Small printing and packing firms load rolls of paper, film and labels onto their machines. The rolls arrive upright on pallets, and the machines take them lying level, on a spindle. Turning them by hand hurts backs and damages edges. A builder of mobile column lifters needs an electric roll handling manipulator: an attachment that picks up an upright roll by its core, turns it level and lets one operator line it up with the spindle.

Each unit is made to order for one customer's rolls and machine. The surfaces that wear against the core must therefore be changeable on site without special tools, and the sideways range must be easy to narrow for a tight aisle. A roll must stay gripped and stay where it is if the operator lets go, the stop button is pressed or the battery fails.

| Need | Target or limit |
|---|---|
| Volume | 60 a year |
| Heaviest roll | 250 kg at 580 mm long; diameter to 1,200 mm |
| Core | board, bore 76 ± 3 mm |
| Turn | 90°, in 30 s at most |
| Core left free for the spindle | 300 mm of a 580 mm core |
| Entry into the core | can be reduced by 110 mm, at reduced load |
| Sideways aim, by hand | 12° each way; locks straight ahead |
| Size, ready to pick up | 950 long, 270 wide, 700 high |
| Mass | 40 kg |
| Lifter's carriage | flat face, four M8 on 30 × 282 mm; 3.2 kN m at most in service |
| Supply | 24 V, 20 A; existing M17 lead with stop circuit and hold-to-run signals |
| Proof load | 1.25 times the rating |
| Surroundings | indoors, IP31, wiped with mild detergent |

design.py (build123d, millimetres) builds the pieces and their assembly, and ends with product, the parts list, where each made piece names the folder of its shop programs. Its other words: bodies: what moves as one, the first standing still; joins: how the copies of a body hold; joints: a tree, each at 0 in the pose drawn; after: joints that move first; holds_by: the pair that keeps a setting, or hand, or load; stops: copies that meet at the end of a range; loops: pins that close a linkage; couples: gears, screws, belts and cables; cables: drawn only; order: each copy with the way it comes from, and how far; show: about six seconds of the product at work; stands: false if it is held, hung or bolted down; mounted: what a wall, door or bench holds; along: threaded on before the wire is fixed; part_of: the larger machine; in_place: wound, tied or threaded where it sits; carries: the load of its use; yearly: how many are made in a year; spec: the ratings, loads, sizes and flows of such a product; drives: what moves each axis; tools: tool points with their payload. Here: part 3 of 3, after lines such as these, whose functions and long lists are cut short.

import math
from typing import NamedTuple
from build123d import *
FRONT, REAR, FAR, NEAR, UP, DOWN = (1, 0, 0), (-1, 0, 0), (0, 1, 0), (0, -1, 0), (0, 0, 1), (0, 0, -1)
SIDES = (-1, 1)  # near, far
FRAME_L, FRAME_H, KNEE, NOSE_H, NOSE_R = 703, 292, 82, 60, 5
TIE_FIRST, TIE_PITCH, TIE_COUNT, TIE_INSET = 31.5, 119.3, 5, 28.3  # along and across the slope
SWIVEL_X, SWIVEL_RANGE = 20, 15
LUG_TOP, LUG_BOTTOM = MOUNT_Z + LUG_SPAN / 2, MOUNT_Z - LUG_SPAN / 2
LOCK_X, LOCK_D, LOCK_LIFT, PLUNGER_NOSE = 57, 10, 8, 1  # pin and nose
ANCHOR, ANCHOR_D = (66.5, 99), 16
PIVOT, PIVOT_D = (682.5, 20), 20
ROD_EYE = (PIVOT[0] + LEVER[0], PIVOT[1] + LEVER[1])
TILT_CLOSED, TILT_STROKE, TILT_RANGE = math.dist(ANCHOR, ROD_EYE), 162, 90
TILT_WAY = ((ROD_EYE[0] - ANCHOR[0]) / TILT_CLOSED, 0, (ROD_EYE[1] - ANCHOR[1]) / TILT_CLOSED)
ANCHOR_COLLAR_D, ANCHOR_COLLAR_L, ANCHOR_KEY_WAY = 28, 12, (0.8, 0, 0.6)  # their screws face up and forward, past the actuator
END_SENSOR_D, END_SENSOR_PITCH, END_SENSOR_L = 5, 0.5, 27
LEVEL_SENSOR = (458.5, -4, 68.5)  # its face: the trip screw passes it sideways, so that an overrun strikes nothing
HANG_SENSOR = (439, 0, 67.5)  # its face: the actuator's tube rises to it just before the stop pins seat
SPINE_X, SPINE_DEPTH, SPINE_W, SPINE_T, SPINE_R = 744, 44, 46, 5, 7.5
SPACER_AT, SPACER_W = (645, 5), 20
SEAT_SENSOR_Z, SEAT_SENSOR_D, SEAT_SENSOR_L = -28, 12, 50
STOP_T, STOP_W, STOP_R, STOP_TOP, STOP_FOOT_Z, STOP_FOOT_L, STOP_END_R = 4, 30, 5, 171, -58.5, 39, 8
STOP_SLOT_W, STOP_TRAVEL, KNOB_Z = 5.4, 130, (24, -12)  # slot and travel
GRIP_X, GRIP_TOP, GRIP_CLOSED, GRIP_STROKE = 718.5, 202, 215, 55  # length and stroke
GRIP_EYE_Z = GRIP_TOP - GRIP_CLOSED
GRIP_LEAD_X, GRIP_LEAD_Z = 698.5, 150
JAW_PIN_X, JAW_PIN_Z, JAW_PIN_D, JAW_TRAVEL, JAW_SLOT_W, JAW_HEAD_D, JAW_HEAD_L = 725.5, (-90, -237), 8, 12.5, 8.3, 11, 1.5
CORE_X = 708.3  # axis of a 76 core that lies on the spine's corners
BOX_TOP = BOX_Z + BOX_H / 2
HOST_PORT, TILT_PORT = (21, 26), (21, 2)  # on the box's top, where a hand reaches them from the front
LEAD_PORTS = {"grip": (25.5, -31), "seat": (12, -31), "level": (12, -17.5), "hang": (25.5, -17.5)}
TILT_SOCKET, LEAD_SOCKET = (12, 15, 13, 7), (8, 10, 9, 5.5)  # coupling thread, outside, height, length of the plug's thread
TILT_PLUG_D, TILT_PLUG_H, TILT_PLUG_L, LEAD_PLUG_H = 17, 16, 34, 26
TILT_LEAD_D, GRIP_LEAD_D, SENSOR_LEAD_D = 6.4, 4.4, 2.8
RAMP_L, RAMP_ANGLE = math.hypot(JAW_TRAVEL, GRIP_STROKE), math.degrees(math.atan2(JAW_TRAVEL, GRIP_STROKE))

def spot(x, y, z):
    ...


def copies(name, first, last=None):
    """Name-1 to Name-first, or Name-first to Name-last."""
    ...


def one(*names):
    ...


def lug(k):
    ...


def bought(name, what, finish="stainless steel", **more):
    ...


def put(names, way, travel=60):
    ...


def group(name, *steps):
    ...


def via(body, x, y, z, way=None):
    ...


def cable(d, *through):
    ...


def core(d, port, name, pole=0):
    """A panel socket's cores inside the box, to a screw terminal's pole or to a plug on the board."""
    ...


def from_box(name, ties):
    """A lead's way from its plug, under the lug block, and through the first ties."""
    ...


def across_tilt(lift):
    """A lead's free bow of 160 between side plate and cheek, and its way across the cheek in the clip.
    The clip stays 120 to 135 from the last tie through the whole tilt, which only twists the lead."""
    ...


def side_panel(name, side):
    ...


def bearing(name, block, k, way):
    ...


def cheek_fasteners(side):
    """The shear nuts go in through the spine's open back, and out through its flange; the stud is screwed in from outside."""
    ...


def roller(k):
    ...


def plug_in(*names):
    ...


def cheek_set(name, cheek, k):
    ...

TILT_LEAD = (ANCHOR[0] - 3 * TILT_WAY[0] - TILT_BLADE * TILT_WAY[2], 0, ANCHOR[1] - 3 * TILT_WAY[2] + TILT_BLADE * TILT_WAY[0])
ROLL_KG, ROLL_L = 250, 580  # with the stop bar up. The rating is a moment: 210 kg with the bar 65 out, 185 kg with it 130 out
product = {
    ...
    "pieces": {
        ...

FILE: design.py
        **bought("Stop pin", "hardened dowel pin ISO 8734 10 x 24, stainless", material="stainless steel 420", grams=14),
        **bought("Tooth dowel", "hardened dowel pin ISO 8734 8 x 12, stainless", material="stainless steel 420", grams=4.6),
        **bought("Cable tie", "coated stainless cable tie 3 x 0.3", material="stainless steel 304", grams=0.4, flexible=True),
        **bought("Tower bolt", "ISO4017 M8x30", hosted=True), **bought("Tower washer", "ISO7089 M8"),
        **bought("Pin screw", "ISO4762 M8x16"), **bought("Pin washer", "large washer ISO 7093 8.4 x 24 x 2", material="stainless steel 304", grams=6),
        **bought("Block screw", "ISO7380 M10x25"), **bought("Limit screw", "ISO7380 M6x12"), **bought("Plunger nut", "ISO4035 M16x1.5"),
        **bought("Handle screw", "ISO7380 M8x20"), **bought("Pad screw", "ISO7380 M6x16"), **bought("Frame screw", "ISO7380 M6x20"), **bought("Hanger screw", "ISO7380 M6x12"),
        **bought("Cradle screw", "ISO10642 M5x20"), **bought("Collar screw", "ISO4026 M6x6"), **bought("Seat sensor nut", "ISO4035 M12x1"),
        **bought("Box screw", "ISO10642 M4x12"), **bought("Board screw", "ISO4762 M3x6"), **bought("Lid screw", "ISO7380 M4x10"),
        **bought("Cheek screw", "ISO4762 M8x16"), **bought("Cheek washer", "ISO7089 M8"), **bought("Cheek nut", "ISO7040 M10"), **bought("Spacer screw", "ISO10642 M6x20"),
        **bought("Rod clip", "DIN6799 12"), **bought("Grip clip", "DIN6799 8"), **bought("Tab screw", "ISO10642 M5x12"), **bought("Trip nut", "ISO4035 M6"),
        **bought("Trip screw", "ISO4762 M6x25", "zinc steel"),  # carbon steel, which the level sensor sees at its full range
        **bought("Steady screw", "ISO4026 M10x16", "blackened steel"), **bought("Steady nut", "ISO4035 M10"), **bought("Keeper screw", "ISO10642 M4x20"),
        **bought("Fork screw", "ISO7380 M6x20"), **bought("Cheek bolt", "ISO4026 M10x30"), **bought("Lead clip screw", "ISO7380 M4x10"),
        **bought("Clinch nut", "CLINCH M6", material="stainless steel 420"),  # the hardened kind that is sold for stainless sheet
        **bought("Pivot screw", "ISO7380 M8x16"), **bought("Anchor clip", "DIN6799 12"), **bought("Jaw clip", "DIN6799 6"),
    },
    "bodies": {
        "mount": ["Mount plate-1"],
        "frame": [
            *one("Top block", "Bottom block", "Plunger body", "Plunger nut", "Anchor pin", "Anchor clip", "Pivot shaft", "Pivot washer", "Pivot screw",
                 "Sensor bridge", "Level sensor", "Level sensor nut", "Hang sensor", "Hang sensor nut", "Drive box", "Drive board", "Box gasket", "Box lid", "Host plug"),
            *[f"{lead} {half}-1" for lead in ("Tilt", "Grip", "Seat", "Level", "Hang") for half in ("socket", "plug")],
            *[c for name in ("Swivel bush", "Side plate", "Limit screw", "Handle", "Guide pad", "Cradle bar", "Cradle plate", "Anchor collar", "Collar screw", "Pivot collar", "Hanger") for c in copies(name, 2)],
            *[c for name in ("Dowel sleeve", "Handle screw", "Pad screw", "Hanger screw", "Box screw", "Board screw", "Lid screw") for c in copies(name, 4)],
            *copies("Block screw", 8), *copies("Cradle screw", 8), *copies("Frame screw", 12), *copies("Cable tie", TIE_COUNT)],
        "lock pin": one("Plunger pin"),
        "tilt case": one("Tilt actuator case", "Tilt actuator cap", "Eye bush"),
        "tilt rod": ["Tilt actuator rod-1", "Eye bush-2"],
        "mandrel": [
            *one("Spine", "Near cheek", "Far cheek", "Cheek spacer", "Seat sensor", "Seat sensor nut", "Rod pin", "Rod clip", "Trip tab", "Trip screw", "Trip nut",
                 "Lead clip", "Lead clip screw", "Grip actuator case", "Grip pin", "Grip clip", "Wear strip"),
            *[c for name in ("Pivot bush", "Stop pin", "Cheek bolt", "Cheek nut", "Spacer screw", "Rod spacer", "Tab screw", "Star knob", "Steady screw", "Steady nut", "Keeper") for c in copies(name, 2)],
            *[c for name in ("Shear nut", "Cheek washer", "Cheek screw", "Keeper screw") for c in copies(name, 4)]],
        "draw bar": one("Draw bar", "Grip actuator rod", "Fork screw"),
        "jaw": [*one("Jaw", "Tooth spacer", "Tooth plate"), *copies("Jaw pin", 2), *copies("Jaw clip", 2), *copies("Tooth dowel", 2), *copies("Clinch nut", 4), *copies("Knob screw", 4)],
        "upper roller": ["Jaw roller-1", *copies("Roller bush", 2)],
        "lower roller": ["Jaw roller-2", *copies("Roller bush", 3, 4)],
        "stop bar": one("Stop bar"),
    },
    # Screws without a lock nut are set with medium threadlocker, except the star knobs and the knob screws.
    "joins": [
        *[[c, "Mount plate-1", "weld"] for c in (*lug(1), *lug(2), *one("Upper lug block", "Lower lug block"))],  # TIG fillets
        *[[c, "Upper lug block-1", "weld"] for c in lug(1)], *[[c, "Lower lug block-1", "weld"] for c in lug(2)], [*lug(1), "weld"], [*lug(2), "weld"],
        *[[c, "Top block-1", "press"] for c in copies("Dowel sleeve", 2)], *[[c, "Bottom block-1", "press"] for c in copies("Dowel sleeve", 3, 4)],
        ["Lock bush-1", "Upper lug block-1", "press"], ["Swivel bush-1", "Top block-1", "press"], ["Swivel bush-2", "Bottom block-1", "press"],
        ["Pivot bush-1", "Near cheek-1", "press"], ["Pivot bush-2", "Far cheek-1", "press"], ["Stop pin-1", "Near cheek-1", "press"], ["Stop pin-2", "Far cheek-1", "press"],
        *[[c, "Spine-1", "press"] for c in copies("Shear nut", 4)], *[[c, "Jaw-1", "press"] for c in copies("Clinch nut", 4)], *[[c, "Tooth spacer-1", "press"] for c in copies("Tooth dowel", 2)],
        *[[c, f"Jaw roller-{k}", "press"] for k in (1, 2) for c in copies("Roller bush", 2 * k - 1, 2 * k)],
        ["Rod clip-1", "Rod pin-1", "snap"], ["Grip clip-1", "Grip pin-1", "snap"], ["Anchor clip-1", "Anchor pin-1", "snap"], *[[f"Jaw clip-{k}", f"Jaw pin-{k}", "snap"] for k in (1, 2)],
        *[[c, "Side plate-1", "tie"] for c in copies("Cable tie", TIE_COUNT)],
    ],
    "joints": [
        {"name": "swivel", "type": "hinge", "on": "mount", "moves": "frame", "at": spot(SWIVEL_X, 0, LUG_TOP), "axis": UP, "range": [-SWIVEL_RANGE, SWIVEL_RANGE],
         "after": {"lock": LOCK_LIFT}, "holds_by": ["Plunger pin-1", "Lock bush-1"]},
        {"name": "lock", "type": "slide", "on": "frame", "moves": "lock pin", "at": spot(LOCK_X, 0, FRAME_H), "axis": UP, "range": [0, LOCK_LIFT],
         "holds_by": ["Plunger pin-1", "Plunger body-1"]},  # its spring holds it down; off centre it rides on the lug block
        {"name": "tilt", "type": "hinge", "on": "frame", "moves": "mandrel", "at": spot(PIVOT[0], 0, PIVOT[1]), "axis": NEAR, "range": [0, TILT_RANGE],
         "holds_by": ["Tilt actuator case-1", "Tilt actuator rod-1"]},
        {"name": "actuator swing", "type": "hinge", "on": "frame", "moves": "tilt case", "at": spot(ANCHOR[0], 0, ANCHOR[1]), "axis": FAR},
        {"name": "actuator stroke", "type": "slide", "on": "tilt case", "moves": "tilt rod", "at": spot(ROD_EYE[0], 0, ROD_EYE[1]), "axis": TILT_WAY},
        {"name": "grip", "type": "slide", "on": "mandrel", "moves": "draw bar", "at": spot(GRIP_X, 0, GRIP_EYE_Z), "axis": DOWN, "range": [0, GRIP_STROKE]},
        {"name": "jaw", "type": "slide", "on": "mandrel", "moves": "jaw", "at": spot(JAW_PIN_X, 0, JAW_PIN_Z[0]), "axis": REAR},
        *[{"name": name, "type": "hinge", "on": "jaw", "moves": name, "at": spot(JAW_PIN_X, 0, z), "axis": FAR} for name, z in zip(("upper roller", "lower roller"), JAW_PIN_Z)],
        {"name": "roll stop", "type": "slide", "on": "mandrel", "moves": "stop bar", "at": spot(SPINE_X, 0, KNOB_Z[0]), "axis": DOWN, "range": [0, STOP_TRAVEL], "holds_by": ["Star knob-1", "Stop bar-1"]},
    ],
    "loops": [
        {"between": ["tilt rod", "mandrel"], "at": spot(ROD_EYE[0], 0, ROD_EYE[1]), "axis": FAR},
        {"between": ["draw bar", "upper roller"], "type": "slot", "at": spot(JAW_PIN_X, 0, JAW_PIN_Z[0]), "axis": FAR, "along": [-JAW_TRAVEL / RAMP_L, 0, GRIP_STROKE / RAMP_L]},
    ],
    "couples": [{"follows": name, "drive": "grip", "between": [f"Jaw roller-{k}", "Draw bar-1"], "friction": True} for k, name in enumerate(("upper roller", "lower roller"), 1)],
    "stops": [
        # The limit screws' tips lie flush with the hangers; longer screws narrow the swivel.
        *[{"joint": "swivel", "at": -s * SWIVEL_RANGE, "between": [f"{stop}-{k}", "Upper lug block-1"]} for k, s in enumerate(SIDES, 1) for stop in ("Hanger", "Limit screw")],
        {"joint": "tilt", "at": 0, "between": ["Stop pin-1", "Guide pad-1"]}, {"joint": "tilt", "at": 0, "between": ["Stop pin-2", "Guide pad-2"]},
        {"joint": "roll stop", "at": 0, "between": ["Stop bar-1", "Star knob-2"]},
        {"joint": "roll stop", "at": STOP_TRAVEL, "between": ["Stop bar-1", "Star knob-1"]},
    ],
    # The controller reads the actuator's potentiometer, keeps the tilt under 6 degrees a second, and creeps at 1 degree a second to the sensor at each end.
    # Both screws lock themselves, so there are no brakes. While a roll is held, the controller drives the grip up to its current limit again every few seconds.
    "drives": [
        {"joint": "actuator stroke", "by": ["Tilt actuator case-1", "Tilt actuator rod-1"], "rated": 8100, "peak": 8100, "speed": 8.5},
        {"joint": "grip", "by": ["Grip actuator case-1", "Grip actuator rod-1"], "rated": 2200, "peak": 2200, "speed": 8},
    ],
    "tools": [{"on": "Spine-1", "at": spot(CORE_X, 0, STOP_FOOT_Z - ROLL_L / 2), "payload_kg": ROLL_KG}],
    "carries": [{"on": ["Spine-1", "Tooth plate-1"], "newtons": round(ROLL_KG * 9.81)}],
    # 24 V, 16 A peak: the lifter's battery, through its stop button's contactor and its own lead, to the host plug; cores 2 x 2.5 mm2 to terminal J1 and 6 x 0.14 mm2 to J2.
    # 24 V tilt rail, fuse F1 15 A: relays K1 and K2 set the direction with no current flowing, chopper Q3 ramps the motor and limits it to 13 A; terminal J3, tilt socket, tilt lead 2 x 1.5 mm2, 11.5 A.
    # Relays and chopper lie in series, so either stops the tilt; the coils are fed by the remote's hold-to-run lines, so letting go stops it even if the controller has failed.
    # 24 V grip rail, fuse F2 3 A behind F1: bridge U1, limited to 2.5 A, to J4, the grip socket and the grip lead, 2 x 0.34 mm2. It also feeds the sensors and the regulator.
    # 5 V, 25 mA: regulator U2, for the controller U3 and the actuator's potentiometer (J5; 3 x 0.14 mm2 in the tilt lead).
    # Level, hang and seating sensor: 3 x 0.14 mm2 each to their own sockets, and from these to J6. J2 brings tilt up, tilt down, grip and two release lines, and returns the green lamp's signal.
    "cables": [
        *[core(3.4, HOST_PORT, "supply", pole) for pole in SIDES], core(1.2, HOST_PORT, "remote"),
        *[core(2.8, TILT_PORT, "tilt", pole) for pole in SIDES], core(1.2, TILT_PORT, "position"),
        core(1.5, LEAD_PORTS["grip"], "grip"), *[core(1.2, LEAD_PORTS[name], "sensors") for name in ("seat", "level", "hang")],
        cable(TILT_LEAD_D, via("frame", TILT_PORT[0] + TILT_PLUG_L, TILT_PORT[1], BOX_TOP + TILT_SOCKET[2] + TILT_PLUG_H, FRONT), via("frame", 87, 0, 172, DOWN),
              via("tilt case", *TILT_LEAD, (TILT_WAY[2], 0, -TILT_WAY[0]))),
        cable(GRIP_LEAD_D, *from_box("grip", TIE_COUNT), *across_tilt(-1.4), via("mandrel", 689, -4, 56, (1, 0.6, 1)), via("mandrel", GRIP_LEAD_X, 0, 90, UP), via("mandrel", GRIP_LEAD_X, 0, GRIP_LEAD_Z, UP)),
        cable(SENSOR_LEAD_D, *from_box("seat", TIE_COUNT), *across_tilt(2.2), via("mandrel", 661, -5, 50, (-1, 0.4, -0.3)), via("mandrel", SPACER_AT[0], 0, SEAT_SENSOR_Z + SEAT_SENSOR_L, DOWN)),
        cable(SENSOR_LEAD_D, *from_box("level", 3), via("frame", 395, -43, 110, (1, 0, -1.5)), via("frame", 445, -43, LEVEL_SENSOR[2], FRONT),
              via("frame", LEVEL_SENSOR[0], LEVEL_SENSOR[1] - END_SENSOR_L, LEVEL_SENSOR[2], FAR)),
        cable(SENSOR_LEAD_D, *from_box("hang", 3), via("frame", 405, -22, 130, (1, 0.6, -0.5)), via("frame", *HANG_SENSOR[:2], HANG_SENSOR[2] + END_SENSOR_L, DOWN)),
    ],
    "order": [
        group("mount", {"put": one("Mount plate")}, put(one("Upper lug block", "Lower lug block"), FRONT), *[put(c, UP, 90) for c in lug(1)], *[put(c, DOWN, 90) for c in lug(2)]),
        {"put": ["@mount"]},
        put("Lock bush-1", UP),
        put("Swivel pin-1", UP), put("Pin washer-1", DOWN, 30), put("Pin screw-1", DOWN, 30),
        put("Swivel pin-2", DOWN), put("Pin washer-2", UP, 30), put("Pin screw-2", UP, 30),
        put(copies("Tower washer", 4), FRONT, 20), *[{"put": copies("Tower bolt", k, k + 1), "path": [[33, 0, 0], [0, 0, 60 * s]]} for k, s in ((1, 1), (3, -1))],  # past the swivel pins
        bearing("top bearing", "Top block-1", 1, DOWN), put("@top bearing", UP),
        bearing("bottom bearing", "Bottom block-1", 2, UP), put("@bottom bearing", DOWN),
        side_panel("far side", 1), put("@far side", FAR), put(copies("Block screw", 5, 8), FAR),
        group("drive unit", {"put": one("Drive box")}, put(one("Host plug", "Tilt socket", "Grip socket", "Seat socket", "Level socket", "Hang socket"), UP),
              put("Drive board-1", REAR), put(copies("Board screw", 4), REAR),
              put("Box gasket-1", REAR), put("Box lid-1", REAR), put(copies("Lid screw", 4), REAR),
              put("Hanger-1", NEAR), put(copies("Box screw", 2), NEAR), put("Hanger-2", FAR), put(copies("Box screw", 3, 4), FAR)),
        put("@drive unit", FRONT, 90), put(copies("Hanger screw", 3, 4), FAR),
        group("cradle", {"put": ["Cradle bar-2"]}, put(copies("Cradle plate", 2), UP), put(copies("Cradle screw", 5, 8), DOWN), put("Cradle bar-1", UP), put(copies("Cradle screw", 4), UP)),
        put("@cradle", NEAR, 120),

        group("bridge", {"put": one("Sensor bridge")}, put("Level sensor-1", NEAR), put("Level sensor nut-1", NEAR), put("Hang sensor-1", UP), put("Hang sensor nut-1", DOWN)),
        put("@bridge", NEAR, 120), put(copies("Frame screw", 7, 12), FAR),
        side_panel("near side", -1), put("@near side", NEAR), put([*copies("Block screw", 4), *copies("Hanger screw", 2), *copies("Frame screw", 6)], NEAR),
        roller(1), roller(2),
        group("grip drive", {"put": one("Grip actuator case", "Grip actuator rod")}, put("Draw bar-1", DOWN), put("Fork screw-1", NEAR), put("@roller 1", NEAR), put("@roller 2", NEAR)),
        group("keyed spacer", {"put": one("Tooth spacer")}, put(copies("Tooth dowel", 2), REAR)),
        group("jaw", {"put": one("Jaw")}, put(copies("Clinch nut", 4), FRONT), put("@keyed spacer", REAR), put("Tooth plate-1", REAR), put(copies("Knob screw", 4), REAR)),
        cheek_set("near cheek", "Near cheek-1", 1), cheek_set("far cheek", "Far cheek-1", 2),
        group("spacer", {"put": one("Cheek spacer")}, put("Seat sensor-1", UP), put("Seat sensor nut-1", DOWN)),
        group("mandrel", {"put": one("Spine")}, *cheek_fasteners(-1), *cheek_fasteners(1),
              put("@near cheek", NEAR), put(copies("Cheek washer", 2), NEAR), put([*copies("Cheek screw", 2), "Cheek nut-1"], NEAR),
              put("@far cheek", FAR), put(copies("Cheek washer", 3, 4), FAR), put([*copies("Cheek screw", 3, 4), "Cheek nut-2"], FAR),
              put("Wear strip-1", REAR), put("@grip drive", REAR), put("Grip pin-1", NEAR), put("Grip clip-1", UP, 30),
              put(copies("Keeper", 2), REAR), put(copies("Keeper screw", 4), FRONT),
              put("Steady screw-1", NEAR), put("Steady nut-1", NEAR), put("Steady screw-2", FAR), put("Steady nut-2", FAR),
              put("@jaw", REAR), put(copies("Jaw pin", 2), NEAR), put(copies("Jaw clip", 2), UP, 20),
              put("Trip tab-1", FRONT), put(copies("Tab screw", 2), FRONT),
              group("trip screw", {"put": one("Trip screw")}, put("Trip nut-1", REAR)), put("@trip screw", FRONT),
              put("Stop bar-1", FRONT), put(copies("Star knob", 2), FRONT),
              put("@spacer", DOWN, 80), put("Spacer screw-1", NEAR), put("Spacer screw-2", FAR), put("Lead clip-1", UP, 20), put("Lead clip screw-1", UP, 20)),
        group("tilt unit", {"put": ["@mandrel"]}, put([*one("Tilt actuator case", "Tilt actuator cap", "Tilt actuator rod"), *copies("Eye bush", 2)], REAR),
              put(copies("Rod spacer", 2), DOWN), put("Rod pin-1", NEAR, 100), put("Rod clip-1", DOWN)),
        {"put": ["@tilt unit"], "path": [[45 * v for v in TILT_WAY], [0, 0, -260]]},
        *[{"put": [f"Anchor collar-{k}"], "path": [[0, 8 * s, 0], [60, 0, 0]]} for k, s in enumerate(SIDES, 1)],
        put("Anchor pin-1", NEAR, 130), put("Anchor clip-1", DOWN, 30), put(copies("Collar screw", 2), ANCHOR_KEY_WAY, 8),
        put(copies("Pivot collar", 2), DOWN), put("Pivot shaft-1", NEAR, 130), put("Pivot washer-1", FAR), put("Pivot screw-1", FAR),
        put(copies("Guide pad", 2), UP, 100), put(copies("Pad screw", 2), NEAR), put(copies("Pad screw", 3, 4), FAR),
        plug_in("Seat plug", "Level plug"), plug_in("Grip plug", "Hang plug", "Tilt plug"),
        put("Limit screw-1", NEAR), put("Limit screw-2", FAR),
        group("plunger", {"put": one("Plunger body", "Plunger pin")}, put("Plunger nut-1", DOWN)), put("@plunger", UP),
        {"put": copies("Cable tie", TIE_COUNT), "in_place": "tied"},
    ],
    "show": [
        {"move": {"grip": GRIP_STROKE}, "seconds": 0.9},
        {"move": {"tilt": TILT_RANGE}, "seconds": 1.8},
        {"move": {"lock": LOCK_LIFT}, "seconds": 0.3},
        {"move": {"swivel": -SWIVEL_RANGE}, "seconds": 0.6},
        {"move": {"swivel": SWIVEL_RANGE}, "seconds": 0.9},
        {"move": {"grip": 0}, "seconds": 0.6},
        {"move": {"swivel": 0, "tilt": 0}, "seconds": 1.4},
        {"move": {"lock": 0}, "seconds": 0.3},
    ],
    "spec": {
        "size": [844, 238, 629], "grams": 35000, "volts": 24, "watts": 336, "ip": 31,
        "work": [{"drive": "grip", "by": "motor", "out": "jaw", "travel": JAW_TRAVEL, "newtons": 5100, "rated": 2200}],
        "loads": [{"joint": "actuator stroke", "newtons": 8100}],
    },
}
